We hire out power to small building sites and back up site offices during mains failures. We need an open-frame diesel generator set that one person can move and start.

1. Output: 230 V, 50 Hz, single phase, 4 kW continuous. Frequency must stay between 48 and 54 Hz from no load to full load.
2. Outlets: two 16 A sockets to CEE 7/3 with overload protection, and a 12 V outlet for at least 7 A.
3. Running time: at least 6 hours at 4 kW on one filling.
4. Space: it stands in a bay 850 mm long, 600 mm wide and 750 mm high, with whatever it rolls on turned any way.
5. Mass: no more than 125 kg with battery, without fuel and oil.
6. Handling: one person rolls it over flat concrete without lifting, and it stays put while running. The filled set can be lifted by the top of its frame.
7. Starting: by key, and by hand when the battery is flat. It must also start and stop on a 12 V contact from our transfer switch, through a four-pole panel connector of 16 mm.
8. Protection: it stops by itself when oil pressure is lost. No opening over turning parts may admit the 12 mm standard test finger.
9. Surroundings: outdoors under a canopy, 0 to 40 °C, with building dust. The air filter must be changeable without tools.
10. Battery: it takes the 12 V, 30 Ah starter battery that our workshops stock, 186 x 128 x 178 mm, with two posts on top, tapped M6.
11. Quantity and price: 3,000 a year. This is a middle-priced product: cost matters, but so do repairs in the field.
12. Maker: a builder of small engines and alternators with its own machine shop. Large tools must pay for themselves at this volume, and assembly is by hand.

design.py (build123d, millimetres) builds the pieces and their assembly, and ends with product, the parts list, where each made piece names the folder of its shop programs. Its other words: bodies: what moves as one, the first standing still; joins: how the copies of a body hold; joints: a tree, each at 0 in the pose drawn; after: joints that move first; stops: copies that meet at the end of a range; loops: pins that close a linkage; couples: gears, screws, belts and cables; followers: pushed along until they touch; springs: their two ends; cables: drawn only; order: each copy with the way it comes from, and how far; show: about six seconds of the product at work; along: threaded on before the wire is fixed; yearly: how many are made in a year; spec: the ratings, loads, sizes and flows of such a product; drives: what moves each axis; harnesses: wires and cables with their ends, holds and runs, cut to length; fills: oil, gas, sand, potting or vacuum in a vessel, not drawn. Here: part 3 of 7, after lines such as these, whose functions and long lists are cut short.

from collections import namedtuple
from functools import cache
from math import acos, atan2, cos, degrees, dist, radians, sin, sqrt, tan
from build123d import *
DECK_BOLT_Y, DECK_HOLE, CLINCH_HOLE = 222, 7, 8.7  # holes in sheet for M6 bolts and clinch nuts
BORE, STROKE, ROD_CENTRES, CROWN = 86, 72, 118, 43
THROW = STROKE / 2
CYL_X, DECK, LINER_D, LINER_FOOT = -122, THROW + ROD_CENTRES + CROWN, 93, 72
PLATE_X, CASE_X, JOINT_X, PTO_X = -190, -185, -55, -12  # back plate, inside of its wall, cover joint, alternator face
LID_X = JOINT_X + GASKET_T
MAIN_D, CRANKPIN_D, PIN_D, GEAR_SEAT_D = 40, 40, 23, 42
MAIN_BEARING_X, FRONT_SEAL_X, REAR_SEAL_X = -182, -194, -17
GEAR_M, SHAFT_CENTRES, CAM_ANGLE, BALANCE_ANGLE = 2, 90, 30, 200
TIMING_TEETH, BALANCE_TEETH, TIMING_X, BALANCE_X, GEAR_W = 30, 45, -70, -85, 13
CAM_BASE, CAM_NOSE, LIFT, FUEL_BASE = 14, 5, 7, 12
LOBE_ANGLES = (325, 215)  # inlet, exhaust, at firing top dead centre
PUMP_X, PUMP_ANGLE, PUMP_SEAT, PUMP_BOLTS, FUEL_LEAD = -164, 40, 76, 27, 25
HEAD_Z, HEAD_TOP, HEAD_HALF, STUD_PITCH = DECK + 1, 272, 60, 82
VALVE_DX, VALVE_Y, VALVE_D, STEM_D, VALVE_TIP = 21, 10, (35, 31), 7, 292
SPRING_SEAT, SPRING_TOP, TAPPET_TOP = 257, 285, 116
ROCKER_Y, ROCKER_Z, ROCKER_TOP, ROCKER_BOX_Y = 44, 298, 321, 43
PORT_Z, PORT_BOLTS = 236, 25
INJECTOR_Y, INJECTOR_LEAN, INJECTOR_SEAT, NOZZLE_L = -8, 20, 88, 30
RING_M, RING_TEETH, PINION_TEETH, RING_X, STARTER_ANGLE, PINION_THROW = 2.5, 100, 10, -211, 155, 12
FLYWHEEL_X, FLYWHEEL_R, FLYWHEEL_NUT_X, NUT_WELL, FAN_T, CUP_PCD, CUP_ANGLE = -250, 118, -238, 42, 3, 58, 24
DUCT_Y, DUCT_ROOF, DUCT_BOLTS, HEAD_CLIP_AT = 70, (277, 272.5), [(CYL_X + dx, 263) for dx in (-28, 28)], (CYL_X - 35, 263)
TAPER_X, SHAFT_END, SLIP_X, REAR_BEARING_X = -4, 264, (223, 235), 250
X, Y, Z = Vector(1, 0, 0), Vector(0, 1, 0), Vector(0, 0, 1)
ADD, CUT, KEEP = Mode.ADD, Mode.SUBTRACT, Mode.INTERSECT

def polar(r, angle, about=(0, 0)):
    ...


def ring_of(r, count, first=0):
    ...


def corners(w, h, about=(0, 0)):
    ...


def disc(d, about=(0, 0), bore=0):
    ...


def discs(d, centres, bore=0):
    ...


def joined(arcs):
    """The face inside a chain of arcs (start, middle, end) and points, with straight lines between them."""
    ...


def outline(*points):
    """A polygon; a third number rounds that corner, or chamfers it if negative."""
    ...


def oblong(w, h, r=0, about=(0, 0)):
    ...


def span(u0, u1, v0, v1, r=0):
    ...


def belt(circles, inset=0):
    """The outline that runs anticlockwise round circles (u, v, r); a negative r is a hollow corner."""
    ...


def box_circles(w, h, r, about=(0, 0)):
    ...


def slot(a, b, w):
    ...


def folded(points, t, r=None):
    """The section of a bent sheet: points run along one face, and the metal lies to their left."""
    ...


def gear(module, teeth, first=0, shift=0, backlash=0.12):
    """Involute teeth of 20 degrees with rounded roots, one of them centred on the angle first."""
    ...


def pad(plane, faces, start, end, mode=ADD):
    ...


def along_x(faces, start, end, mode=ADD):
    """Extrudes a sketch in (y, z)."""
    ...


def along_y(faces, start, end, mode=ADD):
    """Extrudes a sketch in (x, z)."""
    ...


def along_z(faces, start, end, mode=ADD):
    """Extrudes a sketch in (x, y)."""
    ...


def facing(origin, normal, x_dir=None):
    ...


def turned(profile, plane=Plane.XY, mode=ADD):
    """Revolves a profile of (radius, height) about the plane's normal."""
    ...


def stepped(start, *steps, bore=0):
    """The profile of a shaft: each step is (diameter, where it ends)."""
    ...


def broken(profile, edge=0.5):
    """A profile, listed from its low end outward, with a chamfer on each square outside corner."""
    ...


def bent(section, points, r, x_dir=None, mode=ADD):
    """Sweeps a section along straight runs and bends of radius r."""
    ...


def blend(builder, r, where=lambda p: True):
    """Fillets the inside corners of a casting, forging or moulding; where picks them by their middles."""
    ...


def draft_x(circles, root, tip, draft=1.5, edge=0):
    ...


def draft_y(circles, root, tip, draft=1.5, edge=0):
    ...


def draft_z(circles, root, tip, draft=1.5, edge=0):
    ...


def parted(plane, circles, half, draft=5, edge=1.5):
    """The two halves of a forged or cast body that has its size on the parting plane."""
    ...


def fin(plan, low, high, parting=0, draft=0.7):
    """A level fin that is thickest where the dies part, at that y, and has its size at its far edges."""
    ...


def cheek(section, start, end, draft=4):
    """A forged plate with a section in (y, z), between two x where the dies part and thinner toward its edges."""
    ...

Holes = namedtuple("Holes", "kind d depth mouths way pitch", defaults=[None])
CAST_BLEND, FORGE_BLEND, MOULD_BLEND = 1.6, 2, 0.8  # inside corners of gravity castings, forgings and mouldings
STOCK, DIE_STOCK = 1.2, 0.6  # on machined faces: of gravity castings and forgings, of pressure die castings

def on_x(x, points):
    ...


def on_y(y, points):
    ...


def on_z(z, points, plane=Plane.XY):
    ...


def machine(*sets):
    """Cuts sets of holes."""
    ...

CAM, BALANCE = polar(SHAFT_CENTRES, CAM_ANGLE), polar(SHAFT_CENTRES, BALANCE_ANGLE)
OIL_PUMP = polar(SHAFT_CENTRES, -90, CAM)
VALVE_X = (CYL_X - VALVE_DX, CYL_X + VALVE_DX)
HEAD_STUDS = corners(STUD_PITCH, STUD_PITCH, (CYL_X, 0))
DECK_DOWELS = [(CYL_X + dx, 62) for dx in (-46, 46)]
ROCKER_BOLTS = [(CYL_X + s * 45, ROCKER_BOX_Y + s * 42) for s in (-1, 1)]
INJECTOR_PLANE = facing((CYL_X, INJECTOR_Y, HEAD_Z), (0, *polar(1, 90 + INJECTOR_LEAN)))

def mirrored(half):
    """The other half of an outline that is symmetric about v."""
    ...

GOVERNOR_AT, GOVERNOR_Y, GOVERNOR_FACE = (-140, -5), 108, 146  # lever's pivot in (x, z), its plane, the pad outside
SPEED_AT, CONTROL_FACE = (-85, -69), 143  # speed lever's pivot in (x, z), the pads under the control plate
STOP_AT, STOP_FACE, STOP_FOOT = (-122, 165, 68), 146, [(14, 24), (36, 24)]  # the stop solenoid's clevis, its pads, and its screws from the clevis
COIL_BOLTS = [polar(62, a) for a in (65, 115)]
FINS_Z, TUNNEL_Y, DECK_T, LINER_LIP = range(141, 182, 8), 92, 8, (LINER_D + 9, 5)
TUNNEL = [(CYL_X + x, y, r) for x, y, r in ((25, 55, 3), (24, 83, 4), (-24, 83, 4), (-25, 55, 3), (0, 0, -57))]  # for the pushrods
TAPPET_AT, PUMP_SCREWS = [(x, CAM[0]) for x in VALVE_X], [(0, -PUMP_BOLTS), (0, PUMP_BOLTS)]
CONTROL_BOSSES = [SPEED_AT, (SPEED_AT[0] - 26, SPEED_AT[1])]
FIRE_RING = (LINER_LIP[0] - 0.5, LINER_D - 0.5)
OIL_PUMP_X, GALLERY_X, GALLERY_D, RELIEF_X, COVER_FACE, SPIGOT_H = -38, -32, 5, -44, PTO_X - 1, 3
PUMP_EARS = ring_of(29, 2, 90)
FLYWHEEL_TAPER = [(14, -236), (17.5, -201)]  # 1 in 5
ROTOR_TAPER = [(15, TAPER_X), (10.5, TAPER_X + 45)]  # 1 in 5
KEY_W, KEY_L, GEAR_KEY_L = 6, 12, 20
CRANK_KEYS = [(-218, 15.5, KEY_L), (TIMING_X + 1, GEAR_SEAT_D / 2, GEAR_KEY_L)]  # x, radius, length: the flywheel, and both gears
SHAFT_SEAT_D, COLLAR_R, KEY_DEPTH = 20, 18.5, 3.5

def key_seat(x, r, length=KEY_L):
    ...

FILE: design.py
CRANK_NOSE, CRANK_TAIL, THROW_W, SHOULDER_X = -264, ROTOR_TAPER[1][1], 30, MAIN_BEARING_X + 23
# in kg mm: webs 22.5 and flywheel 10.5 against the big end's 15.5 leave 17.5; with the balance shaft's 14.5 they meet the 33 of piston and small end
WEB_R, WEB_T, WEB_STOCK, WEB_BEVEL, SHOULDER_R, PIN_FILLET, JOURNAL_FILLET = 64.5, 21, 3, (39, 35), 26, 3, 1.5
WEB_FACES = [CYL_X + s * (THROW_W / 2 + WEB_T) for s in (-1, 1)]
CRANK_SEATS = [(MAIN_D + 0.01, -199, SHOULDER_X), (GEAR_SEAT_D + 0.03, BALANCE_X, TIMING_X + GEAR_W), (MAIN_D - 0.05, TIMING_X + GEAR_W, TAPER_X - 2)]  # 6308 k5, gears, main bush
CRANK_STEPS = stepped(-199, CRANK_SEATS[0][::2], (2 * SHOULDER_R, WEB_FACES[0]), (2 * WEB_R + 4, WEB_FACES[1]), (2 * SHOULDER_R, BALANCE_X), CRANK_SEATS[1][::2], CRANK_SEATS[2][::2])[1:-1]
CRANK = [(0, CRANK_NOSE), (8, CRANK_NOSE, -1.2), (8, FLYWHEEL_TAPER[0][1]), *FLYWHEEL_TAPER,
    *[(r, x, JOURNAL_FILLET) if r < SHOULDER_R and x in (SHOULDER_X, BALANCE_X) else (r, x) for r, x in CRANK_STEPS], *ROTOR_TAPER, (0, CRANK_TAIL)]
PIN_SEAT = (CRANKPIN_D - 0.05, CYL_X - THROW_W / 2, CYL_X + THROW_W / 2)
THROW_GAP = [(PIN_SEAT[0] / 2, PIN_SEAT[1], PIN_FILLET), *[(THROW + WEB_R + 3, x) for x in PIN_SEAT[1:]], (PIN_SEAT[0] / 2, PIN_SEAT[2], PIN_FILLET)]  # about the crankpin
WEB_SKIM = stepped(CRANK_NOSE, (2 * (THROW + WEB_R) - 3, CRANK_TAIL))  # about the crankpin
OIL_WAY = facing((CYL_X, 0, THROW), (GALLERY_X - CYL_X, 0, -MAIN_D / 2 - THROW))
CRANK_OIL = [Holes("drill", GALLERY_D, 44, [Vector(CYL_X, 22, THROW)], -Y), Holes("drill", GALLERY_D - 0.5, 112, [OIL_WAY.offset(112).origin], -OIL_WAY.z_dir)]
ROTOR_SCREW = Holes("tap", 10, 30, on_x(CRANK_TAIL, [(0, 0)]), -X)


def counterweight(r, *hub, drop=7):
    """A half disc under the axis; hub lists the circles of its upper side, and its tips lie drop lower."""
    tip = (*polar(r - 5.9, -degrees(drop / r)), 6)
    return belt([tip, *hub, *mirrored([tip]), (0, 0, r)])


def crankshaft_forging():
    web, (foot, slope) = counterweight(WEB_R, (44, 14.5, -14), (0, THROW, SHOULDER_R), (-44, 14.5, -14)), WEB_BEVEL
    with BuildPart() as crank:
        turned([(0, CRANK_NOSE - 3.5), (11, CRANK_NOSE - 1, 2), (11, -242, 4), (16, -238, 3), (22, -201, 9), (22, CYL_X - 25), (0, CYL_X - 25)], Plane.YZ)
        turned([(0, CYL_X + 25), (23.2, CYL_X + 25), (22, TAPER_X, 3), (17, TAPER_X + 4, 4), (13, CRANK_TAIL + 0.8, 2), (0, CRANK_TAIL + 3.8)], Plane.YZ)
        add([cheek(web, x - WEB_STOCK, x + WEB_T + WEB_STOCK) for x in (WEB_FACES[0], PIN_SEAT[2])])
        along_x(disc(CRANKPIN_D + 2 * STOCK, (0, THROW)), CYL_X - 22, CYL_X + 22)
        blend(crank, FORGE_BLEND)
        for s, x in zip((-1, 1), WEB_FACES):  # the webs are bevelled over the pin, to lighten that side
            bevel = outline((x + s * WEB_STOCK, foot), (x + s * WEB_STOCK, foot + 30), (x + s * (WEB_STOCK - 30 * tan(radians(slope))), foot + 30))
            for lean in (-10, 10):
                pad(Plane.XZ.rotated((lean, 0, 0)), bevel, -50, 50, CUT)
    return crank.part


def make_crankshaft():
    with BuildPart() as crank:
        add(crankshaft_forging())
        turned(CRANK, Plane.YZ, KEEP)
        turned(WEB_SKIM, facing((0, 0, THROW), X), KEEP)
        turned(THROW_GAP, facing((0, 0, THROW), X), CUT)
        machine(ROTOR_SCREW, *CRANK_OIL)
        for key in CRANK_KEYS:
            key_seat(*key)
    return crank.part


BIG_END_D, SMALL_END_D, ROD_W, SMALL_END_W, ROD_BOLT_Y, CAP_H = 43, 26, THROW_W - 0.4, 26, 28, 18
ROD_BOLTS, TANG_X, SHELL_W, EYE_CHAMFER, SMALL_END_R = [(0, -ROD_BOLT_Y), (0, ROD_BOLT_Y)], 8, THROW_W - 2 * PIN_FILLET - 0.5, 1, 17.5
CAP_DOWEL = (10, 8.2, 8)  # a sleeve round each bolt locates the cap; rod and cap are honed as a bolted, numbered pair
ROD_HOLES = [Holes("tap", 8, 29, on_z(0, ROD_BOLTS), Z), Holes("bore", 5, 4, on_z(0, [(TANG_X, BIG_END_D / 2)]), Z), Holes("bore", CAP_DOWEL[0] - 0.02, CAP_DOWEL[2] / 2, on_z(0, ROD_BOLTS), Z)]
CAP_HOLES = [Holes("drill", 8.2, 25, on_z(0, ROD_BOLTS), -Z), Holes("bore", 5, 4, on_z(0, [(TANG_X, -BIG_END_D / 2)]), -Z), Holes("bore", CAP_DOWEL[0] + 0.01, CAP_DOWEL[2] / 2 + 0.5, on_z(0, ROD_BOLTS), -Z),
             Holes("face", 14, 9, on_z(-CAP_H, ROD_BOLTS), Z)]
SMALL_END_OIL = Holes("drill", 4, 9, [Vector(0, 0, ROD_CENTRES + SMALL_END_R)], -Z)


def forged_eye(d, z, half):
    """A hole that is sunk from both sides and punched through."""
    turned([(0, -half), (d / 2 - 1, -half), (d / 2 - 1 - half / 8, 0), (d / 2 - 1, half), (0, half)], facing((0, 0, z), X), CUT)


def big_end_half(side, height):
    """The bearing's eye, and the narrower bosses of its bolts."""
    eye, bosses = [(23, 1.4, 4), (0, 1, 26.5), (-23, 1.4, 4)], [(31, 2.6, 4), (31, height - 3, 4), (-31, height - 3, 4), (-31, 2.6, 4)]
    for circles, half in ((eye, ROD_W / 2 + STOCK), (bosses, 8)):
        add(parted(Plane.YZ, [(side * y, side * z, r) for y, z, r in circles], half, 5, 2))


def big_end_bore():
    """Its chamfers clear the crankpin's fillets."""
    r, half = BIG_END_D / 2, ROD_W / 2
    turned([(0, -half), (r + EYE_CHAMFER, -half), (r, EYE_CHAMFER - half), (r, half - EYE_CHAMFER), (r + EYE_CHAMFER, half), (0, half)], Plane.YZ, CUT)


def face_both(sketch, width):
    for s in (-1, 1):
        along_x(sketch, s * width / 2, s * width, CUT)


def rod_forging():
    with BuildPart() as rod:
        big_end_half(1, 22)
        add(parted(Plane.YZ, [(0, 20, 16), (0, ROD_CENTRES, 11)], 9, 5, 2) + parted(Plane.YZ, [(0, ROD_CENTRES, SMALL_END_R)], SMALL_END_W / 2 + STOCK, 5, 2))
        add([draft_x([(0, 44, 8), (0, ROD_CENTRES - 29, 5.5)], s * 9, s * 3, 10, 2.5) for s in (-1, 1)], mode=CUT)  # I section
        forged_eye(BIG_END_D, 0, ROD_W / 2 + STOCK)
        forged_eye(SMALL_END_D, ROD_CENTRES, SMALL_END_W / 2 + STOCK)
        blend(rod, FORGE_BLEND)
    return rod.part


def make_connecting_rod():
    with BuildPart() as rod:
        add(rod_forging())
        face_both(disc(100), ROD_W)
        face_both(disc(50, (0, ROD_CENTRES)), SMALL_END_W)
        along_x([span(-40, 40, -40, 0), disc(SMALL_END_D, (0, ROD_CENTRES))], -ROD_W, ROD_W, CUT)
        big_end_bore()
        machine(*ROD_HOLES, SMALL_END_OIL)
    return rod.part


def cap_forging():
    with BuildPart() as cap:
        big_end_half(-1, CAP_H)
        forged_eye(BIG_END_D, 0, ROD_W / 2 + STOCK)
    return cap.part


def make_rod_cap():
    with BuildPart() as cap:
        add(cap_forging())
        face_both(disc(100), ROD_W)
        along_x(span(-40, 40, 0, 40), -ROD_W, ROD_W, CUT)
        big_end_bore()
        machine(*CAP_HOLES)
    return cap.part


def make_big_end_shell():
    r = BIG_END_D / 2
    with BuildPart() as shell:
        along_x(disc(BIG_END_D, bore=CRANKPIN_D), -SHELL_W / 2, SHELL_W / 2)
        along_x(span(-30, 30, -30, 0), -SHELL_W / 2, SHELL_W / 2, CUT)
        along_x(outline((r - 1, 0), (r + 1.2, 0), (r - 1, 5)), TANG_X - 2, TANG_X + 2)  # the tang butts on the other half's joint face
    return shell.part


def make_small_end_bush():
    with BuildPart() as bush:
        along_x(disc(SMALL_END_D + 0.04, bore=PIN_D), -SMALL_END_W / 2, SMALL_END_W / 2)
        along_z(disc(SMALL_END_OIL.d), 0, SMALL_END_D, CUT)
    return bush.part


RING_H, OIL_RING_H, RING_BORE, RING_GAP, RING_FLOOR, SKIRT = 2, 4, BORE - 7, 0.4, BORE - 8, -26
RING_GROOVES = [(CROWN - 10, RING_H), (CROWN - 16, RING_H), (CROWN - 24, OIL_RING_H)]
BOWL_D, BOWL_DEPTH, CIRCLIP_X, CIRCLIP_GROOVE = 43, 11, 35, (PIN_D + 1.2, 1.3)  # 19:1 with the gasket's gap and the valve pockets
SKIRT_TOP, PISTON_R = CROWN - 27, [(BORE - play) / 2 for play in (0.16, 0.34, 0.6)]  # cold play at the skirt's foot, at its top and at the ring belt
PISTON_FORM = [(0, SKIRT), (PISTON_R[0], SKIRT, -0.6), (PISTON_R[1], SKIRT_TOP), (PISTON_R[2], SKIRT_TOP + 1), (PISTON_R[2], CROWN, -0.4),
               (BOWL_D / 2, CROWN), (BOWL_D / 2, CROWN - BOWL_DEPTH, 5), (0, CROWN - BOWL_DEPTH)]
PIN_RELIEF, SKIRT_ARCH = (BORE / 2 - 1, 40), (2 * WEB_R + 4, (0, THROW - ROD_CENTRES))  # flats where the pin's bosses swell the skirt; arches that clear the crank's weights
OIL_RETURNS = [Holes("drill", 2.5, 10, [Vector(*polar(RING_FLOOR / 2, a), RING_GROOVES[2][0] + OIL_RING_H / 2)], -Vector(polar(1, a))) for a in (70, 110, 250, 290)]


def piston_casting():
    """The origin is on the pin."""
    low = SKIRT - STOCK
    with BuildPart() as piston:
        add(draft_z([(0, 0, BORE / 2 + STOCK)], low, CROWN + STOCK, 1))
        turned([(0, low), (39.5, low), (38, 9, 6), (33, 16, 4), (32, 24, 4), (0, 24)], mode=CUT)
        add(draft_z(box_circles(28, 33, 6, (28.5, 0)), 25, -15.8, 1.5, 5) & draft_z([(0, 0, 41)], low, CROWN, 0))  # pin boss
        blend(piston, 2)
        split(bisect_by=Plane.YZ)
        mirror(about=Plane.YZ)
    return piston.part


def make_piston():
    with BuildPart() as piston:
        add(piston_casting())
        turned(PISTON_FORM, mode=KEEP)
        along_x([disc(PIN_D), disc(*SKIRT_ARCH)], -BORE, BORE, CUT)
        for s in (-1, 1):
            along_x(span(-PIN_RELIEF[1], PIN_RELIEF[1], SKIRT, SKIRT_TOP - 1), s * PIN_RELIEF[0], s * BORE, CUT)
            along_x(disc(CIRCLIP_GROOVE[0]), s * CIRCLIP_X, s * (CIRCLIP_X + CIRCLIP_GROOVE[1]), CUT)
        for z, height in RING_GROOVES:
            along_z(disc(BORE, bore=RING_FLOOR), z, z + height + 0.05, CUT)
        machine(*OIL_RETURNS)
    return piston.part


def make_oil_ring():
    """Two scraping lands; the oil between them drains through slots to the piston's return holes."""
    with BuildPart() as ring:
        add(split_ring(BORE, RING_BORE, OIL_RING_H, RING_GAP))
        along_z(disc(BORE + 2, bore=BORE - 2), 0.7, OIL_RING_H - 0.7, CUT)
        along_z([Rot(0, 0, a) * span(RING_FLOOR / 2 - 1, BORE / 2, -6, 6) for a in range(30, 360, 60)], 1.5, OIL_RING_H - 1.5, CUT)
    return ring.part


def keyed_bore(d, rough=None):
    return (disc(rough or d) + span(-KEY_W / 2, KEY_W / 2, 0, d / 2 + 2.9, 0.5)).face()


def gear_hollows(teeth):
    """The forged hollows on both sides of a gear's web."""
    hub, rim = SHAFT_SEAT_D / 2 + 9, GEAR_M * teeth / 2 - 9
    for face, s in ((0, 1), (GEAR_W, -1)):
        turned([(hub - 0.5, face - 2 * s), (hub + 0.6, face + 3.5 * s, 3), (rim - 0.6, face + 3.5 * s, 3), (rim + 0.5, face - 2 * s)], Plane.YZ, CUT)


def gear_forging(teeth):
    bore, tip, low, high = SHAFT_SEAT_D / 2 - 1, GEAR_M * (teeth / 2 + 1) + STOCK, -STOCK, GEAR_W + STOCK
    with BuildPart() as blank:
        turned([(bore, low, 2), (tip, low, 2), (tip + 0.7, GEAR_W / 2), (tip, high, 2), (bore, high, 2), (bore - 1, GEAR_W / 2)], Plane.YZ)
        gear_hollows(teeth)
    return blank.part


def spur_gear(teeth, first, bore, forged=False):
    with BuildPart() as wheel:
        along_x(gear(GEAR_M, teeth, first), 0, GEAR_W)
        along_x(bore, 0, GEAR_W, CUT)
        if forged:
            gear_hollows(teeth)
    return wheel.part


def make_crank_gear():
    return spur_gear(TIMING_TEETH, CAM_ANGLE, keyed_bore(GEAR_SEAT_D))


def make_cam_gear():
    return spur_gear(2 * TIMING_TEETH, CAM_ANGLE + 180 + 90 / TIMING_TEETH, keyed_bore(SHAFT_SEAT_D), True)


HUB_CHAMFER = JOURNAL_FILLET + 0.3


def make_balance_drive_gear():
    """Its bore is chamfered for the crank's fillet."""
    with BuildPart() as wheel:
        add(spur_gear(BALANCE_TEETH, BALANCE_ANGLE, keyed_bore(GEAR_SEAT_D)))
        turned([(0, 0), (GEAR_SEAT_D / 2 + HUB_CHAMFER, 0), (0, GEAR_SEAT_D / 2 + HUB_CHAMFER)], Plane.YZ, CUT)
    return wheel.part


def make_balance_gear():
    return spur_gear(BALANCE_TEETH, BALANCE_ANGLE + 180 + 180 / BALANCE_TEETH, keyed_bore(SHAFT_SEAT_D), True)


def lay_seats(gear_x):
    """Two 6202 journals k5 and the gear's seat."""
    return [(15.01, CASE_X, CASE_X + 11), (SHAFT_SEAT_D + 0.03, gear_x, gear_x + GEAR_W), (15.01, LID_X - 0.2, LID_X + 11)]


def lay_form(gear_x):
    front, seat, rear = lay_seats(gear_x)
    return broken(stepped(CASE_X, front[::2], (100, gear_x), seat[::2], (19, rear[1]), rear[::2]))


def lay_forging(gear_x, *waist):
    turned([(0, CASE_X - 3), (10, CASE_X - 1.2, 2), *waist, (10, gear_x - 8, 2), (COLLAR_R, gear_x - 2.5, 1), (COLLAR_R, gear_x + 1, 1), (11.5, gear_x + 6, 2), (10.5, LID_X + 12.2, 2), (0, LID_X + 14)], Plane.YZ)


def lay_shaft(forging, gear_x):
    add(forging)
    turned(lay_form(gear_x), Plane.YZ, KEEP)
    key_seat(gear_x + GEAR_W / 2, SHAFT_SEAT_D / 2)


def lobe(base, angle, flank=100):
    """A cam of base circle, two flank arcs and nose, for a flat tappet."""
    reach = base + LIFT - CAM_NOSE
    opens = 180 - degrees(acos(((flank - base) ** 2 + reach ** 2 - (flank - CAM_NOSE) ** 2) / (2 * (flank - base) * reach)))
    centre = polar(base - flank, opens)
    nose = degrees(atan2(-centre[1], reach - centre[0]))
    side = [polar(flank, a, centre) for a in (nose, (nose + opens) / 2, opens)]
    return Rot(0, 0, angle) * joined([[polar(CAM_NOSE, a, (reach, 0)) for a in (-nose, 0, nose)], side, [polar(base, a) for a in (opens, 180, -opens)], [(u, -v) for u, v in side[::-1]]])


LOBE_W = 12
LOBES = [(PUMP_X, FUEL_BASE, PUMP_ANGLE + FUEL_LEAD)] + [(x, CAM_BASE, angle) for x, angle in zip(VALVE_X, LOBE_ANGLES)]


def camshaft_forging():
    with BuildPart() as shaft:
        lay_forging(TIMING_X)
        add([Pos(0, *polar(LIFT / 2, angle)) * cheek(disc(2 * base + LIFT + 3), x - LOBE_W / 2, x + LOBE_W / 2) for x, base, angle in LOBES])
        blend(shaft, FORGE_BLEND)
    return shaft.part


def make_camshaft():
    with BuildPart() as shaft:
        lay_shaft(camshaft_forging(), TIMING_X)
        for x, base, angle in LOBES:
            along_x((disc(50) - lobe(base, angle)).face(), x - LOBE_W / 2 - 1, x + LOBE_W / 2 + 1, CUT)
    return shaft.part


BOB_R, BOB_W, KEEL, KEEL_X, WAIST_R = 46.5, 27.5, (26, (0, -10.5)), (CASE_X + 15, BALANCE_X - 12), 8.5


def balance_forging():
    """The large weight swings between the crank's webs while the big end is on the far side; the waist clears the rod's bolts."""
    with BuildPart() as shaft:
        lay_forging(BALANCE_X, (10, CYL_X - 30, 20), (WAIST_R, CYL_X - 20, 20), (WAIST_R, CYL_X + 9, 10), (10, CYL_X + 19, 10))
        add([cheek(counterweight(BOB_R, (0, -4, 7), drop=14), CYL_X - BOB_W / 2, CYL_X + BOB_W / 2), cheek(disc(*KEEL), *KEEL_X)])
        blend(shaft, FORGE_BLEND, lambda p: p.X < BALANCE_X - 10)
    return shaft.part


def make_balance_shaft():
    with BuildPart() as shaft:
        lay_shaft(balance_forging(), BALANCE_X)
    return shaft.part


RING_SEAT_D, RING_W, MAGNET_R, MAGNET_W, MAGNETS, SAND_STOCK = 226, 10, 84, 18, 8, 3
FLYWHEEL_BACK = RING_X + RING_W
FLYWHEEL = [(14, FLYWHEEL_NUT_X), (NUT_WELL / 2, FLYWHEEL_NUT_X, 1), (NUT_WELL / 2, FLYWHEEL_X), (FLYWHEEL_R, FLYWHEEL_X, -2), (FLYWHEEL_R, RING_X), (RING_SEAT_D / 2 + 0.05, RING_X),
            (RING_SEAT_D / 2 + 0.05, FLYWHEEL_BACK, -1), *FLYWHEEL_TAPER[::-1]]
MAGNET_SEAT = [(MAGNET_R - 5, FLYWHEEL_BACK - MAGNET_W - 1), (MAGNET_R, FLYWHEEL_BACK - MAGNET_W - 1, 1), (MAGNET_R, FLYWHEEL_BACK), (MAGNET_R - 5, FLYWHEEL_BACK)]
CUP_BOLTS = ring_of(CUP_PCD / 2, 3, CUP_ANGLE)
CUP_SCREWS = Holes("tap", 6, 13, on_x(FLYWHEEL_X, CUP_BOLTS), X)
BIAS_HOLES = Holes("drill", 14, 50, on_x(FLYWHEEL_X, [polar(99, 90 + a) for a in (-8, 8)]), X)  # on the crankpin's side: the wheel is balanced to this bias, 10.5 kg mm
RING_SHIFT, RING_PLAY = -0.4, 0.4


def flywheel_casting():
    front, back, rim, web = FLYWHEEL_X - SAND_STOCK, FLYWHEEL_BACK + SAND_STOCK, FLYWHEEL_R + SAND_STOCK, FLYWHEEL_X + 14
    with BuildPart() as wheel:
        turned([(0, front), (rim + 1.5, front), (rim, back, 3), (MAGNET_R - SAND_STOCK, back, 2), (MAGNET_R - SAND_STOCK - 1.5, web, 6), (33, web, 6), (30, back, 2), (0, back)], Plane.YZ)
    return wheel.part


def flywheel_keyway():
    return keyed_bore(2 * CRANK_KEYS[0][1], 2 * FLYWHEEL_TAPER[0][0])


def make_flywheel():
    with BuildPart() as wheel:
        add(flywheel_casting())
        turned(FLYWHEEL, Plane.YZ, KEEP)
        turned(MAGNET_SEAT, Plane.YZ, CUT)
        along_x(flywheel_keyway(), FLYWHEEL_NUT_X, FLYWHEEL_BACK, CUT)
        machine(CUP_SCREWS, BIAS_HOLES)
    return wheel.part


def make_flywheel_magnet():
    """North and south take turns round the rim."""
    with BuildPart() as magnet:
        along_x(joined([[polar(MAGNET_R - 0.05, a) for a in (-16, 0, 16)], [polar(MAGNET_R - 6, a) for a in (16, 0, -16)]]), FLYWHEEL_BACK - MAGNET_W, FLYWHEEL_BACK)
    return magnet.part


RING_GEAR_BORE = RING_SEAT_D - 0.15  # shrunk on, 0.25 tight


def make_ring_gear():
    with BuildPart() as ring:
        along_x(gear(RING_M, RING_TEETH, STARTER_ANGLE, RING_SHIFT, RING_PLAY), 0, RING_W)
        along_x(disc(RING_GEAR_BORE), 0, RING_W, CUT)
    return ring.part

def make_cooling_fan():
    """Backward-leaning blades on a disc that the starter cup clamps to the flywheel."""
    with BuildPart() as fan:
        along_x(disc(228, bore=NUT_WELL), 0, -FAN_T)
        add([draft_x([(*polar(76, a + 12), 0.9), (*polar(112, a), 0.9)], -FAN_T, -30, 0.8) for a in range(0, 360, 18)])
        blend(fan, MOULD_BLEND)
        along_x(discs(6.6, CUP_BOLTS), 0, -FAN_T, CUT)
    return fan.part


def make_charging_coil():
    x = PLATE_X - 12
    with BuildPart() as coil:
        along_x([slot(*COIL_BOLTS, 14)] + [slot(polar(62, a), polar(70, a), 14) for a in (65, 115)], x, x - 10)
        along_y(oblong(22, 22, 5, (x - 5, COIL_BOLTS[0][1])), -16, 16)
        along_x(discs(6.6, COIL_BOLTS), x, x - 10, CUT)
    return coil.part


# ================================================================ oil pump and governor, about the pump's shaft
ROTOR_D, ROTOR_W, ROTOR_LOBES, ROTOR_THROW, LOBE_CIRCLE, LOBE_R = 30, 8, 5, 1.8, 15, 7  # 1.45 cm3 a turn, 4.3 L/min
ROTOR_X, PUMP_NOSE, SPINDLE_TIP = OIL_PUMP_X - ROTOR_W, TIMING_X + GEAR_W + 0.2, TIMING_X - 28
PUMP_JOURNAL = Holes("ream", 10, 12, on_x(ROTOR_X, [(0, 0)]), -X)
PUMP_POCKET = Holes("bore", ROTOR_D + 0.1, ROTOR_W, on_x(OIL_PUMP_X, [(ROTOR_THROW, 0)]), -X)
PUMP_SHAFT = broken(stepped(SPINDLE_TIP, (7.95, TIMING_X - 5), (9.94, PUMP_NOSE), (9.96, ROTOR_X), (8.04, OIL_PUMP_X - 0.1), (5.94, OIL_PUMP_X + 7)), 0.4)
PUMP_FLATS = [(4, TIMING_X - 5, PUMP_NOSE - 0.2), (3.1, ROTOR_X, OIL_PUMP_X)]  # from the axis, from, to


def flatted(d, flat):
    """A shaft's section with one flat."""
    return (disc(d) - span(flat, d, -d, d)).face()


def mill_flats(flats):
    for flat, start, end in flats:
        along_x(span(flat, 9, -9, 9), start, end, CUT)


def pump_body_cores():
    face = OIL_PUMP_X + DIE_STOCK
    return [draft_x([(ROTOR_THROW, 0, ROTOR_D / 2 - 0.8)], face, ROTOR_X + DIE_STOCK, 3, 0.8), draft_x([(0, 0, 4)], face, PUMP_NOSE - DIE_STOCK, 2)] + [draft_x([(*p, 3.3)], face, OIL_PUMP_X - 4, 3) for p in PUMP_EARS]


def pump_body_casting():
    face = OIL_PUMP_X + DIE_STOCK
    with BuildPart() as body:
        add([draft_x([(*p, 7) for p in PUMP_EARS], face, OIL_PUMP_X - 4, 3), draft_x([(ROTOR_THROW, 0, ROTOR_D / 2 + 3.5)], face, ROTOR_X - 4, 2, 2), draft_x([(0, 0, 8.5)], ROTOR_X, PUMP_NOSE - DIE_STOCK, 2)])
        blend(body, 1)
        add(pump_body_cores(), mode=CUT)
    return body.part


def make_oil_pump_body():
    with BuildPart() as body:
        add(pump_body_casting())
        along_x(disc(90), PUMP_NOSE, OIL_PUMP_X, KEEP)
        machine(PUMP_POCKET, PUMP_JOURNAL)
    return body.part


def outer_rotor_bore():
    return (disc(2 * (LOBE_CIRCLE - LOBE_R + 2 * ROTOR_THROW) + 0.4) - discs(2 * LOBE_R, ring_of(LOBE_CIRCLE, ROTOR_LOBES))).face()


def inner_rotor_outline():
    """The trochoid that the outer rotor's lobes leave free, less 0.05."""
    angles = range(0, 361, 5)
    centres = [Vector(polar(ROTOR_THROW, ROTOR_LOBES * a, polar(LOBE_CIRCLE, a))) for a in angles]
    normals = [Vector(polar(ROTOR_LOBES * ROTOR_THROW, ROTOR_LOBES * a, polar(LOBE_CIRCLE, a))).normalized() for a in angles]
    points = [centre - normal * (LOBE_R + 0.05) for centre, normal in zip(centres, normals)]
    return joined([points[k:k + 3] for k in range(0, len(points) - 1, 2)])


ROTOR_BORE, PUMP_GEAR_BORE = (8, PUMP_FLATS[1][0]), (9.9, PUMP_FLATS[0][0])


def make_outer_rotor():
    with BuildPart() as rotor:
        along_x(disc(ROTOR_D), 0.03, ROTOR_W - 0.03)
        along_x(outer_rotor_bore(), 0, ROTOR_W, CUT)
    return rotor.part


def make_inner_rotor():
    with BuildPart() as rotor:
        along_x(inner_rotor_outline(), 0.03, ROTOR_W - 0.03)
        along_x(flatted(*ROTOR_BORE), 0, ROTOR_W, CUT)
    return rotor.part


def make_oil_pump_shaft():
    with BuildPart() as shaft:
        turned(PUMP_SHAFT, Plane.YZ)
        mill_flats(PUMP_FLATS)
    return shaft.part


def make_pump_gear():
    return spur_gear(TIMING_TEETH, 90, flatted(*PUMP_GEAR_BORE))


WEIGHT_X, WEIGHT_R, WEIGHT_SWING, SLEEVE_X, SLEEVE_TIP = TIMING_X - 9, 14, 18, TIMING_X - 11.1, TIMING_X - 32
LEVER_T, CARRIER_D, CARRIER_HUB, WEIGHT_BORE = 3, 44, 16, 3.1
CARRIER_EARS = [oblong(3.9, 8, 1, p) for p in corners(14.1, 2 * WEIGHT_R)]
WEIGHT_PINS = Holes("ream", 2.98, 19, on_y(9, [(WEIGHT_X, s * WEIGHT_R) for s in (-1, 1)]), -Y)
THIMBLE = [(0, SLEEVE_TIP), (6, SLEEVE_TIP, 3), (6, SLEEVE_X - 1.5), (8.5, SLEEVE_X - 1.5), (8.5, SLEEVE_X), (0, SLEEVE_X)]
THIMBLE_BORE = Holes("ream", 8, SLEEVE_X - SPINDLE_TIP, on_x(SLEEVE_X, [(0, 0)]), -X)


def carrier_blank():
    with BuildPart() as carrier:
        turned(stepped(TIMING_X, (CARRIER_D, TIMING_X - 3), (CARRIER_HUB, TIMING_X - 5)), Plane.YZ)
        along_x(CARRIER_EARS, TIMING_X, WEIGHT_X - 4)
        along_x(flatted(*PUMP_GEAR_BORE), TIMING_X, WEIGHT_X, CUT)
    return carrier.part


def make_weight_carrier():
    with BuildPart() as carrier:
        add(carrier_blank())
        machine(WEIGHT_PINS)
    return carrier.part


def flyweight_outline():
    return (span(-18, 3.5, -4.5, 4.5, 2.5) + slot((0.5, 0), (-0.6, -8), 3)).face()


def make_flyweight():
    """The origin is on its pin; as it swings out, its toe pushes the sleeve."""
    with BuildPart() as weight:
        along_y(flyweight_outline(), -5, 5)
        along_y(disc(WEIGHT_BORE), -5, 5, CUT)
    return weight.part


def make_governor_sleeve():
    with BuildPart() as thimble:
        turned(THIMBLE, Plane.YZ)
        machine(THIMBLE_BORE)
    return thimble.part


# a lever is held against each shoulder of the cross shaft, on a flat, by a nut M6
CROSS_HALF, LEVER_BORE, O_RING_GROOVE = (GOVERNOR_FACE + 0.2 - GOVERNOR_Y - LEVER_T) / 2, (8, 3.2), (7.6, 2)  # O-ring 7.5 x 1.5
CROSS_D, CROSS_SEAT, CROSS_END, CROSS_SEAL = 9.95, CROSS_HALF + LEVER_T - 0.5, CROSS_HALF + LEVER_T + 10, CROSS_HALF - 7
CROSS_SHAFT = broken(stepped(-CROSS_END, (6, -CROSS_SEAT), (7.9, -CROSS_HALF), (CROSS_D, CROSS_HALF), (7.9, CROSS_SEAT), (6, CROSS_END)), 0.7)
CROSS_FLATS = [(LEVER_BORE[1] - 0.05, s * CROSS_HALF, s * CROSS_END) for s in (-1, 1)]


def o_ring_groove(x):
    along_x(disc(12, bore=O_RING_GROOVE[0]), x - O_RING_GROOVE[1] / 2, x + O_RING_GROOVE[1] / 2, CUT)


def make_governor_lever():
    """A bent finger bears on the sleeve, and its tip pushes the injection pump's sprung control pin toward less fuel."""
    x, z = SLEEVE_TIP - GOVERNOR_AT[0], OIL_PUMP[1] - GOVERNOR_AT[1]
    u, top = PUMP_X - GOVERNOR_AT[0], 57
    with BuildPart() as lever:
        along_y([belt([(0, 0, 9), (x - 14, z, 5)]), belt([(0, 0, 9), (u, top - 16, 6)]), span(u - 6, u - 2.05, top - 16, top)], GOVERNOR_Y, GOVERNOR_Y + LEVER_T)
        along_z(folded([(x, OIL_PUMP[0] - 4), (x, GOVERNOR_Y + LEVER_T), (x - 14, GOVERNOR_Y + LEVER_T)], LEVER_T), z - 5, z + 5)
        along_y(flatted(*LEVER_BORE), GOVERNOR_Y, GOVERNOR_Y + LEVER_T, CUT)
    return lever.part


def make_governor_shaft():
    with BuildPart() as shaft:
        turned(CROSS_SHAFT, Plane.YZ)
        mill_flats(CROSS_FLATS)
        o_ring_groove(CROSS_SEAL)
    return shaft.part


# outside the crankcase: the spring draws the arm against the full-load screw; the weights, the speed lever's finger or the solenoid turn it to no fuel
NO_FUEL, SPEED_SWING, STOP_STROKE = 3.9, 30, 5
SPEEDER_Z, SPEEDER_L, SPEEDER_D, SPEEDER_WIRE, HOOK_HOLE, HOOK_PLAY, HOOK_TAB = -46, 41, 12, 1.5, 3, 0.5, 8.4
ARM_Y, ARM_W, ARM_EYE, ARM_TAB = GOVERNOR_FACE + 0.2, 10, (8, SPEEDER_Z - GOVERNOR_AT[1]), -9
LINK_T, LINK_W, LINK_L, CLEVIS_D, CLEVIS_W, CLEVIS_DEPTH = 2, 10, STOP_AT[0] - GOVERNOR_AT[0], 4, 6.2, 6
LINK_FACE = STOP_AT[1] + LINK_T / 2 + 0.1
KNOB_R, KNOB_ANGLE, LIMIT_X, LIMIT_Y, LIMIT_L = 40, 40, -43, 161, 30  # from the speed lever's pivot: its clamp, and the lug of the full-load screw
KNOB_AT, PIVOT_BUSH = polar(KNOB_R, KNOB_ANGLE), stepped(0, (9.8, LEVER_T + 0.2), bore=6.2)


def make_governor_arm():
    """The spring pulls on its lower end, and the solenoid's link on its cranked upper end."""
    low, high, out = SPEED_AT[1] - GOVERNOR_AT[1], STOP_AT[2] - GOVERNOR_AT[1], LINK_FACE - CLEVIS_W
    with BuildPart() as arm:
        along_x(folded([(out, high), (out, 31), (ARM_Y, 17), (ARM_Y, low - 5)], LEVER_T), -ARM_W / 2, ARM_W / 2)
        along_y([disc(18), slot((0, ARM_EYE[1]), ARM_EYE, HOOK_TAB)], ARM_Y, ARM_Y + LEVER_T)
        along_y(disc(12, (0, high)), out, out + LEVER_T)
        along_z(folded([(ARM_TAB - LEVER_T, LIMIT_Y + 6), (ARM_TAB - LEVER_T, ARM_Y), (0, ARM_Y)], LEVER_T), low - 5, low + 5)
        along_y([flatted(*LEVER_BORE), disc(HOOK_HOLE, ARM_EYE), disc(CLEVIS_D + 0.15, (0, high))], ARM_Y, LINK_FACE, CUT)
    return arm.part


def make_control_plate():
    """The origin is on the speed lever's pivot."""
    bolts = [(x - SPEED_AT[0], 0) for x, _ in CONTROL_BOSSES]
    with BuildPart() as plate:
        along_z(folded([(LIMIT_X - LEVER_T, LIMIT_Y + 7), (LIMIT_X - LEVER_T, CONTROL_FACE), (0, CONTROL_FACE)], LEVER_T), -10, 10)
        along_y(belt([(0, 0, 10), (KNOB_AT[0], 0, 10), (*KNOB_AT, 10)]), CONTROL_FACE, GOVERNOR_FACE)
        along_y(discs(6.6, bolts) + [disc(CLINCH_HOLE, KNOB_AT)], CONTROL_FACE, GOVERNOR_FACE, CUT)
        along_x(disc(5, (LIMIT_Y, 0)), LIMIT_X - LEVER_T, LIMIT_X, CUT)  # thread M5
    return plate.part


def make_pivot_bush():
    return round_piece(PIVOT_BUSH)


def make_governor_spring():  # its loops hang in arm and speed lever; 8.5 coils, free length 35: 31 N balance the weights at 3000 rpm and full load, 3140 rpm at none
    return sleeve(SPEEDER_D, SPEEDER_D - 2 * SPEEDER_WIRE, SPEEDER_L)


def make_speed_lever():
    """Drawn at run; the knob clamps it through the curved slot. At stop its finger holds the governor arm at no fuel."""
    pivot, stop = Vector(GOVERNOR_AT) - Vector(SPEED_AT), KNOB_ANGLE - SPEED_SWING
    eye = pivot + ARM_EYE + X * (SPEEDER_L + 2 * HOOK_PLAY)
    finger = (pivot + Vector(ARM_W / 2 + 4, -26).rotate(Axis.Z, -NO_FUEL)).rotate(Axis.Z, -SPEED_SWING)
    sweep = (stop, stop + SPEED_SWING / 2, KNOB_ANGLE)
    track = joined([[polar(KNOB_R + 3.3, a) for a in sweep], [polar(3.3, KNOB_ANGLE + a, KNOB_AT) for a in (0, 90, 180)],
                    [polar(KNOB_R - 3.3, a) for a in sweep[::-1]], [polar(3.3, stop + a, polar(KNOB_R, stop)) for a in (180, 270, 360)]])
    with BuildPart() as lever:
        along_y([belt([(0, 0, 10), (*polar(KNOB_R, stop), 10), (*KNOB_AT, 10)]), slot((eye.X, eye.Y), (4, eye.Y), HOOK_TAB), slot((finger.X, finger.Y), (4, 50), 8)], GOVERNOR_FACE, GOVERNOR_FACE + LEVER_T)
        along_x(folded([(GOVERNOR_FACE + 26, 68), (GOVERNOR_FACE, 68), (GOVERNOR_FACE, 0)], LEVER_T), -2, 10)  # thumb tab
        along_y([disc(10), disc(HOOK_HOLE, (eye.X, eye.Y)), track], GOVERNOR_FACE, GOVERNOR_FACE + LEVER_T, CUT)
    return lever.part


def make_speed_knob():
    with BuildPart() as knob:
        turned(stepped(-14, (6, 0), (14, 12), (28, 24)))
        along_z(discs(8, ring_of(16, 6)), 12, 24, CUT)
    return knob.part


def make_stop_link():
    """Its square end butts in the solenoid's clevis, whose pin is the origin; its slot leaves the governor free while the solenoid is off."""
    with BuildPart() as link:
        along_y([slot((-LINK_L, 0), (0, 0), LINK_W), span(0, CLEVIS_DEPTH, -LINK_W / 2, LINK_W / 2)], -LINK_T / 2, LINK_T / 2)
        along_y([disc(CLEVIS_D + 0.15), slot((0.1 - LINK_L, 0), (STOP_STROKE + 2 - LINK_L, 0), CLEVIS_D + 0.6)], -LINK_T, LINK_T, CUT)
    return link.part


def make_stop_solenoid():
    foot = STOP_FACE - STOP_AT[1]
    with BuildPart() as solenoid:
        turned(broken(stepped(14, (30, 62)), 1), Plane.YZ)
        along_y(span(7, 43, -8, 31, 4), foot, foot + 3)
        along_y(span(16, 42, -6, 6), foot, -12)
        along_y(discs(5.5, STOP_FOOT), foot, foot + 3, CUT)
        along_x(disc(12), 14, 40 + STOP_STROKE, CUT)
    return solenoid.part


def make_stop_plunger():
    with BuildPart() as plunger:
        along_x(disc(11.94), 8, 40)
        along_y(outline((-5, -5, 4), (8, -5), (8, 5), (-5, 5, 4)), -CLEVIS_W / 2, CLEVIS_W / 2)
        along_y(span(-6, CLEVIS_DEPTH, -6, 6), -LINK_T / 2 - 0.1, LINK_T / 2 + 0.1, CUT)
        along_y(disc(CLEVIS_D), -CLEVIS_W, CLEVIS_W, CUT)
    return plunger.part


def make_clevis_pin():
    return round_piece(stepped(-CLEVIS_W - 2.3, (CLEVIS_D - 0.05, -CLEVIS_W - 0.7), (3.2, -CLEVIS_W - 0.05), (CLEVIS_D - 0.05, 0), (7, 1)))


# ================================================================ head and valve gear, about the crank axis
ROCKER_BOX = box_circles(116, 110, 16, (CYL_X, ROCKER_BOX_Y))
HEAD_Y, HEAD_GAP, HEAD_FIN_T = (-60, 98), (HEAD_Z + 10, HEAD_TOP - 18), 2.5
HEAD_FINS = [HEAD_GAP[0] - HEAD_FIN_T + (HEAD_GAP[1] - HEAD_GAP[0] + HEAD_FIN_T) * k / 5 for k in range(1, 5)]
AIR_PASSAGES = [(-18, 16, 12), (57.5, 13, 7)]  # along x, beside the injector and behind the ports: middle, width, and where the cores end
GUIDE_D, SEAT_Z, SEAT_H, SEAT_WALL, PORT_BEND = 12, HEAD_Z + 2, 6, 1.5, 18
VALVE_AT, PORT_X = [(x, VALVE_Y) for x in VALVE_X], (CYL_X - HEAD_HALF, CYL_X + HEAD_HALF)
PORT_SCREWS, INJECTOR_SCREWS = [(VALVE_Y, PORT_Z + s * PORT_BOLTS) for s in (-1, 1)], [(-17, 0), (17, 0)]
PEDESTAL_BOLTS = [(CYL_X, ROCKER_Y - 20), (CYL_X, ROCKER_Y + 28)]
ROCKER_DECK = [(x, y, 0) for x, y in corners(200, 160, (CYL_X, 64))]  # what is faced of the top
HEAD_HOLES = [
    Holes("face", 200, 4, on_z(HEAD_Z, [(CYL_X, 20)]), Z),
    *[Holes("face", 120, 4, on_x(x, [(VALVE_Y, PORT_Z)]), way) for x, way in zip(PORT_X, (X, -X))],
    Holes("face", 23, 3, on_z(HEAD_TOP, HEAD_STUDS[::3]), -Z),
    # seat rings, guides and spring pockets
    *[Holes("bore", d + 2 * SEAT_WALL, SEAT_Z + SEAT_H - HEAD_Z, on_z(HEAD_Z, [p]), Z) for p, d in zip(VALVE_AT, VALVE_D)],
    Holes("bore", 28, HEAD_TOP - SPRING_SEAT, on_z(HEAD_TOP, VALVE_AT), -Z),
    Holes("bore", GUIDE_D, HEAD_TOP - PORT_Z, on_z(HEAD_TOP, VALVE_AT), -Z),
    # studs, dowels and pushrods
    Holes("drill", 11, HEAD_TOP - HEAD_Z + 1, on_z(HEAD_Z, HEAD_STUDS), Z),
    Holes("ream", 6.02, 13, on_z(HEAD_Z, DECK_DOWELS), Z),
    Holes("drill", 14, 13, on_z(HEAD_Z, TAPPET_AT), Z),
    # injector
    Holes("bore", 56, 4, on_z(INJECTOR_SEAT + 4, [(0, 0)], INJECTOR_PLANE), -INJECTOR_PLANE.z_dir),
    Holes("bore", 17.5, INJECTOR_SEAT - NOZZLE_L + 1.5, on_z(INJECTOR_SEAT, [(0, 0)], INJECTOR_PLANE), -INJECTOR_PLANE.z_dir),
    Holes("drill", 7.5, NOZZLE_L + 2, on_z(NOZZLE_L - 1.5, [(0, 0)], INJECTOR_PLANE), -INJECTOR_PLANE.z_dir),
    Holes("tap", 6, 14, on_z(INJECTOR_SEAT, INJECTOR_SCREWS, INJECTOR_PLANE), -INJECTOR_PLANE.z_dir),
    # intake, exhaust, rocker cover and pedestal
    Holes("tap", 6, 18, on_x(PORT_X[0], PORT_SCREWS), X),
    Holes("tap", 8, 17, on_x(PORT_X[1], PORT_SCREWS), -X),
    Holes("tap", 6, 13, on_z(HEAD_TOP, ROCKER_BOLTS), -Z),
    Holes("tap", 8, 22, on_z(HEAD_TOP, PEDESTAL_BOLTS), -Z),
    # air duct, and the return hose's clip
    Holes("tap", 6, 13, on_y(HEAD_Y[0], DUCT_BOLTS), Y),
    Holes("tap", 5, 12, on_y(HEAD_Y[1], [HEAD_CLIP_AT]), -Y),
]


def port_cores():
    """Sand cores of both ports, with their prints and the guides' bosses."""
    cores = []
    for (x, y), d, end in zip(VALVE_AT, VALVE_D, (PORT_X[0] - 16, PORT_X[1] + 16)):
        with BuildPart() as core:
            bent(disc(d - 5), [(x, y, HEAD_Z - 16), (x, y, PORT_Z), (end, y, PORT_Z)], PORT_BEND)
            add(draft_z([(x, y, GUIDE_D / 2 + 3)], SPRING_SEAT, PORT_Z + 2, 5, 1.5), mode=CUT)
        cores.append(core.part)
    return cores


def air_cores(side):
    """A slide at each end opens the fins' gaps through stud column and pushrod tunnel."""
    return [draft_x(box_circles(width, HEAD_GAP[1] - HEAD_GAP[0] + 1, 2, (y, sum(HEAD_GAP) / 2)), CYL_X + side * (HEAD_HALF + 20), CYL_X + side * tip, 1) for y, width, tip in AIR_PASSAGES]


def valve_bridge_core():
    """The far side of the die opens a slot between the tunnels, up to the ports."""
    return draft_y(box_circles(16, HEAD_GAP[1] - HEAD_GAP[0] + 1, 2, (CYL_X, sum(HEAD_GAP) / 2)), HEAD_Y[1] + 2, VALVE_Y + 21, 1, 1.5)


def head_side(side):
    """The fins that one side of the die forms round port block, injector wall, stud columns and pushrod tunnels."""
    low, high = HEAD_Z - STOCK, HEAD_TOP + STOCK
    tunnel = [(52, 25), (51, 51, 9), (34.5, 51, 3), (33.5, 90, 10)]
    columns = [belt([(x, y, r), (x, 0, r + 1)]) for x, y, r in ((*HEAD_STUDS[3], 10), (CYL_X, -30, 12.5), (*HEAD_STUDS[0], 10))]
    with BuildPart() as half:
        along_z([oblong(2 * HEAD_HALF + 12, 42, 3, (CYL_X, VALVE_Y)), Pos(CYL_X, 0) * outline(*tunnel, *mirrored(tunnel))] + columns, low, high)
        blend(half, 2.5)
        add([fin(span(PORT_X[0] - 10, PORT_X[1] + 10, *HEAD_Y), *heights, VALVE_Y) for heights in ((low, HEAD_GAP[0]), (HEAD_GAP[1], high))]
            + [fin(span(PORT_X[0] - 10, PORT_X[1] + 10, HEAD_Y[0] + 1.5, HEAD_Y[1]), z, z + HEAD_FIN_T, VALVE_Y) for z in HEAD_FINS])
        split(bisect_by=facing((0, VALVE_Y, 0), Y * side))
        blend(half, CAST_BLEND)
    return half.part


@cache
def head_casting():
    """Two sides of the die part at the valves' plane and form the fins; its top forms spring pockets and pushrod tunnels."""
    high, port = HEAD_TOP + STOCK, HEAD_HALF + STOCK
    flank = [(HEAD_HALF - 2.5, HEAD_Y[0], 16), (HEAD_HALF - 0.3, VALVE_Y - 25), (port, VALVE_Y - 20), (port + 0.7, VALVE_Y), (port, VALVE_Y + 20), (HEAD_HALF - 0.3, VALVE_Y + 25), (HEAD_HALF - 2.5, HEAD_Y[1], 16)]
    with BuildPart() as head:
        add([head_side(-1), head_side(1)])
        along_z(Pos(CYL_X, 0) * outline(*flank, *mirrored(flank)), HEAD_Z - STOCK, high, KEEP)
        seat = INJECTOR_PLANE.offset(INJECTOR_SEAT + STOCK)
        add(draft_z(box_circles(50, 26, 11, (CYL_X, seat.origin.Y + 1)), HEAD_TOP, HEAD_TOP + 16, 2).split(seat, Keep.BOTTOM))
        add(air_cores(-1) + air_cores(1) + [valve_bridge_core()], mode=CUT)
        add(port_cores() + [draft_z([(*p, 12.3)], high, SPRING_SEAT + STOCK, 2, 1.5) for p in VALVE_AT] + [draft_z([(*p, 7.5)], high, HEAD_Z + 11, 1, 1.5) for p in TAPPET_AT], mode=CUT)
    return head.part


def make_cylinder_head():
    with BuildPart() as head:
        add(head_casting())
        along_z(outline(*ROCKER_DECK), HEAD_TOP, HEAD_TOP + 4, CUT)
        machine(*HEAD_HOLES)
    return head.part


def seat_form(d):
    r = d / 2 + SEAT_WALL + 0.06
    return [(d / 2, SEAT_Z), (r, SEAT_Z), (r, SEAT_Z + SEAT_H, -0.5), (d / 2 - 2.5, SEAT_Z + SEAT_H), (d / 2 - 2.5, SEAT_Z + 2.5)]


def round_piece(profile):
    with BuildPart() as piece:
        turned(profile)
    return piece.part


def make_inlet_seat():
    return round_piece(seat_form(VALVE_D[0]))


def make_exhaust_seat():
    return round_piece(seat_form(VALVE_D[1]))


def make_head_gasket():
    with BuildPart() as gasket:
        along_z(disc(FIRE_RING[0], (CYL_X, 0), FIRE_RING[1]), DECK, HEAD_Z)
    return gasket.part


TUNNEL_SEAL_T = 1.2  # squeezed to the head gasket's 1


def make_tunnel_seal():
    side = [(26, 54, 9), (DECK_DOWELS[1][0] - CYL_X, DECK_DOWELS[1][1], 7), (26, 84, 9)]
    with BuildPart() as seal:
        along_z(Pos(CYL_X, 0) * belt(side + mirrored(side)), DECK, DECK + TUNNEL_SEAL_T)
        along_z([disc(LINER_LIP[0] + 1, (CYL_X, 0)), belt(TUNNEL, -1.5)] + discs(6, DECK_DOWELS), DECK, DECK + TUNNEL_SEAL_T, CUT)
    return seal.part


COLLET_Z, STEM_R, STEM_GROOVE, VALVE_FACE, GUIDE_TOP = (SPRING_TOP - 5, SPRING_TOP + 2), STEM_D / 2 - 0.02, 0.4, HEAD_Z + 0.5, SPRING_SEAT + 11
COLLET_GRIP = [(STEM_R, COLLET_Z[0] + 2), (STEM_R - STEM_GROOVE, COLLET_Z[0] + 2), (STEM_R - STEM_GROOVE, COLLET_Z[1] - 2), (STEM_R, COLLET_Z[1] - 2)]
GUIDE = [(STEM_D / 2, PORT_Z), *broken(stepped(PORT_Z, (GUIDE_D + 0.04, SPRING_SEAT), (15, SPRING_SEAT + 5), (11, GUIDE_TOP)))[1:-1], (STEM_D / 2, GUIDE_TOP)]
RETAINER = [(4.5, COLLET_Z[0]), (9, COLLET_Z[0], -0.8), (9, SPRING_TOP), (12.5, SPRING_TOP), (12.5, COLLET_Z[1], -0.4), (6, COLLET_Z[1])]
SPRING_D, SPRING_WIRE, TAPPET_FOOT = 25, 3, CAM[1] + CAM_BASE
TAPPET = [(0, TAPPET_FOOT), (14, TAPPET_FOOT, 0.6), (14, TAPPET_FOOT + 3.5, 1), (4.98, TAPPET_FOOT + 4.5, 2), (4.98, TAPPET_TOP + 3), (3.7, TAPPET_TOP + 3), (3.6, TAPPET_TOP, 2), (0, TAPPET_TOP)]
PUSHROD = [(0, TAPPET_TOP), (3.5, TAPPET_TOP, 2.5), (3.5, VALVE_TIP - 12, 1), (6, VALVE_TIP - 9, 1), (6, VALVE_TIP - 3), (4.7, VALVE_TIP - 3), (4.5, VALVE_TIP - 5, 1), (0, VALVE_TIP - 5)]


def valve_form(d):
    return [(0, VALVE_FACE), (d / 2, VALVE_FACE), (d / 2, SEAT_Z), (d / 2 - 2.5, SEAT_Z + 2.5), (STEM_R, SEAT_Z + 5, 7), *COLLET_GRIP, (STEM_R, VALVE_TIP), (0, VALVE_TIP)]


def make_inlet_valve():
    return round_piece(valve_form(VALVE_D[0]))


def make_exhaust_valve():
    return round_piece(valve_form(VALVE_D[1]))


def make_valve_guide():
    return round_piece(GUIDE)


def make_stem_seal():
    return round_piece([(5.1, GUIDE_TOP - 5.5), (7.5, GUIDE_TOP - 5.5), (7.5, GUIDE_TOP + 1), (5, GUIDE_TOP + 3), (STEM_R, GUIDE_TOP + 3), (STEM_R, GUIDE_TOP), (5.1, GUIDE_TOP)])


def make_valve_spring():  # 3.5 active coils, free length 33
    return sleeve(SPRING_D, SPRING_D - 2 * SPRING_WIRE, SPRING_TOP - SPRING_SEAT)


def make_spring_retainer():
    return round_piece(RETAINER)


def make_valve_collet():
    with BuildPart() as collet:
        turned([(STEM_R, COLLET_Z[0]), RETAINER[0], RETAINER[-1], (STEM_R, COLLET_Z[1]), *COLLET_GRIP[::-1]])
        along_z(span(-8, 8, -8, 0.3), *COLLET_Z, CUT)
    return collet.part


def make_tappet():
    return round_piece(TAPPET)


def make_pushrod():
    return round_piece(PUSHROD)


PEDESTAL_W, PEDESTAL_FOOT, PEDESTAL_TOP, ROCKER_W, PIVOT_D = 27.8, HEAD_TOP + 8, ROCKER_Z + 11, 14, 12
PEDESTAL_HOLES = [Holes("drill", 9, 11, on_z(HEAD_TOP, PEDESTAL_BOLTS), Z), Holes("face", 18, 3, on_z(PEDESTAL_FOOT, PEDESTAL_BOLTS), -Z),
                  Holes("ream", PIVOT_D, PEDESTAL_W + 1, on_x(CYL_X + PEDESTAL_W / 2, [(ROCKER_Y, ROCKER_Z)]), -X)]


def pedestal_casting():
    with BuildPart() as pedestal:
        add([draft_z([(*p, 8.5) for p in PEDESTAL_BOLTS], HEAD_TOP - 2, PEDESTAL_FOOT + 1.5, 2, 1), draft_z(box_circles(PEDESTAL_W + 3, 20, 3, (CYL_X, ROCKER_Y)), HEAD_TOP - 2, PEDESTAL_TOP + 1.5, 1.2, 2.5)])
        blend(pedestal, 2)
    return pedestal.part
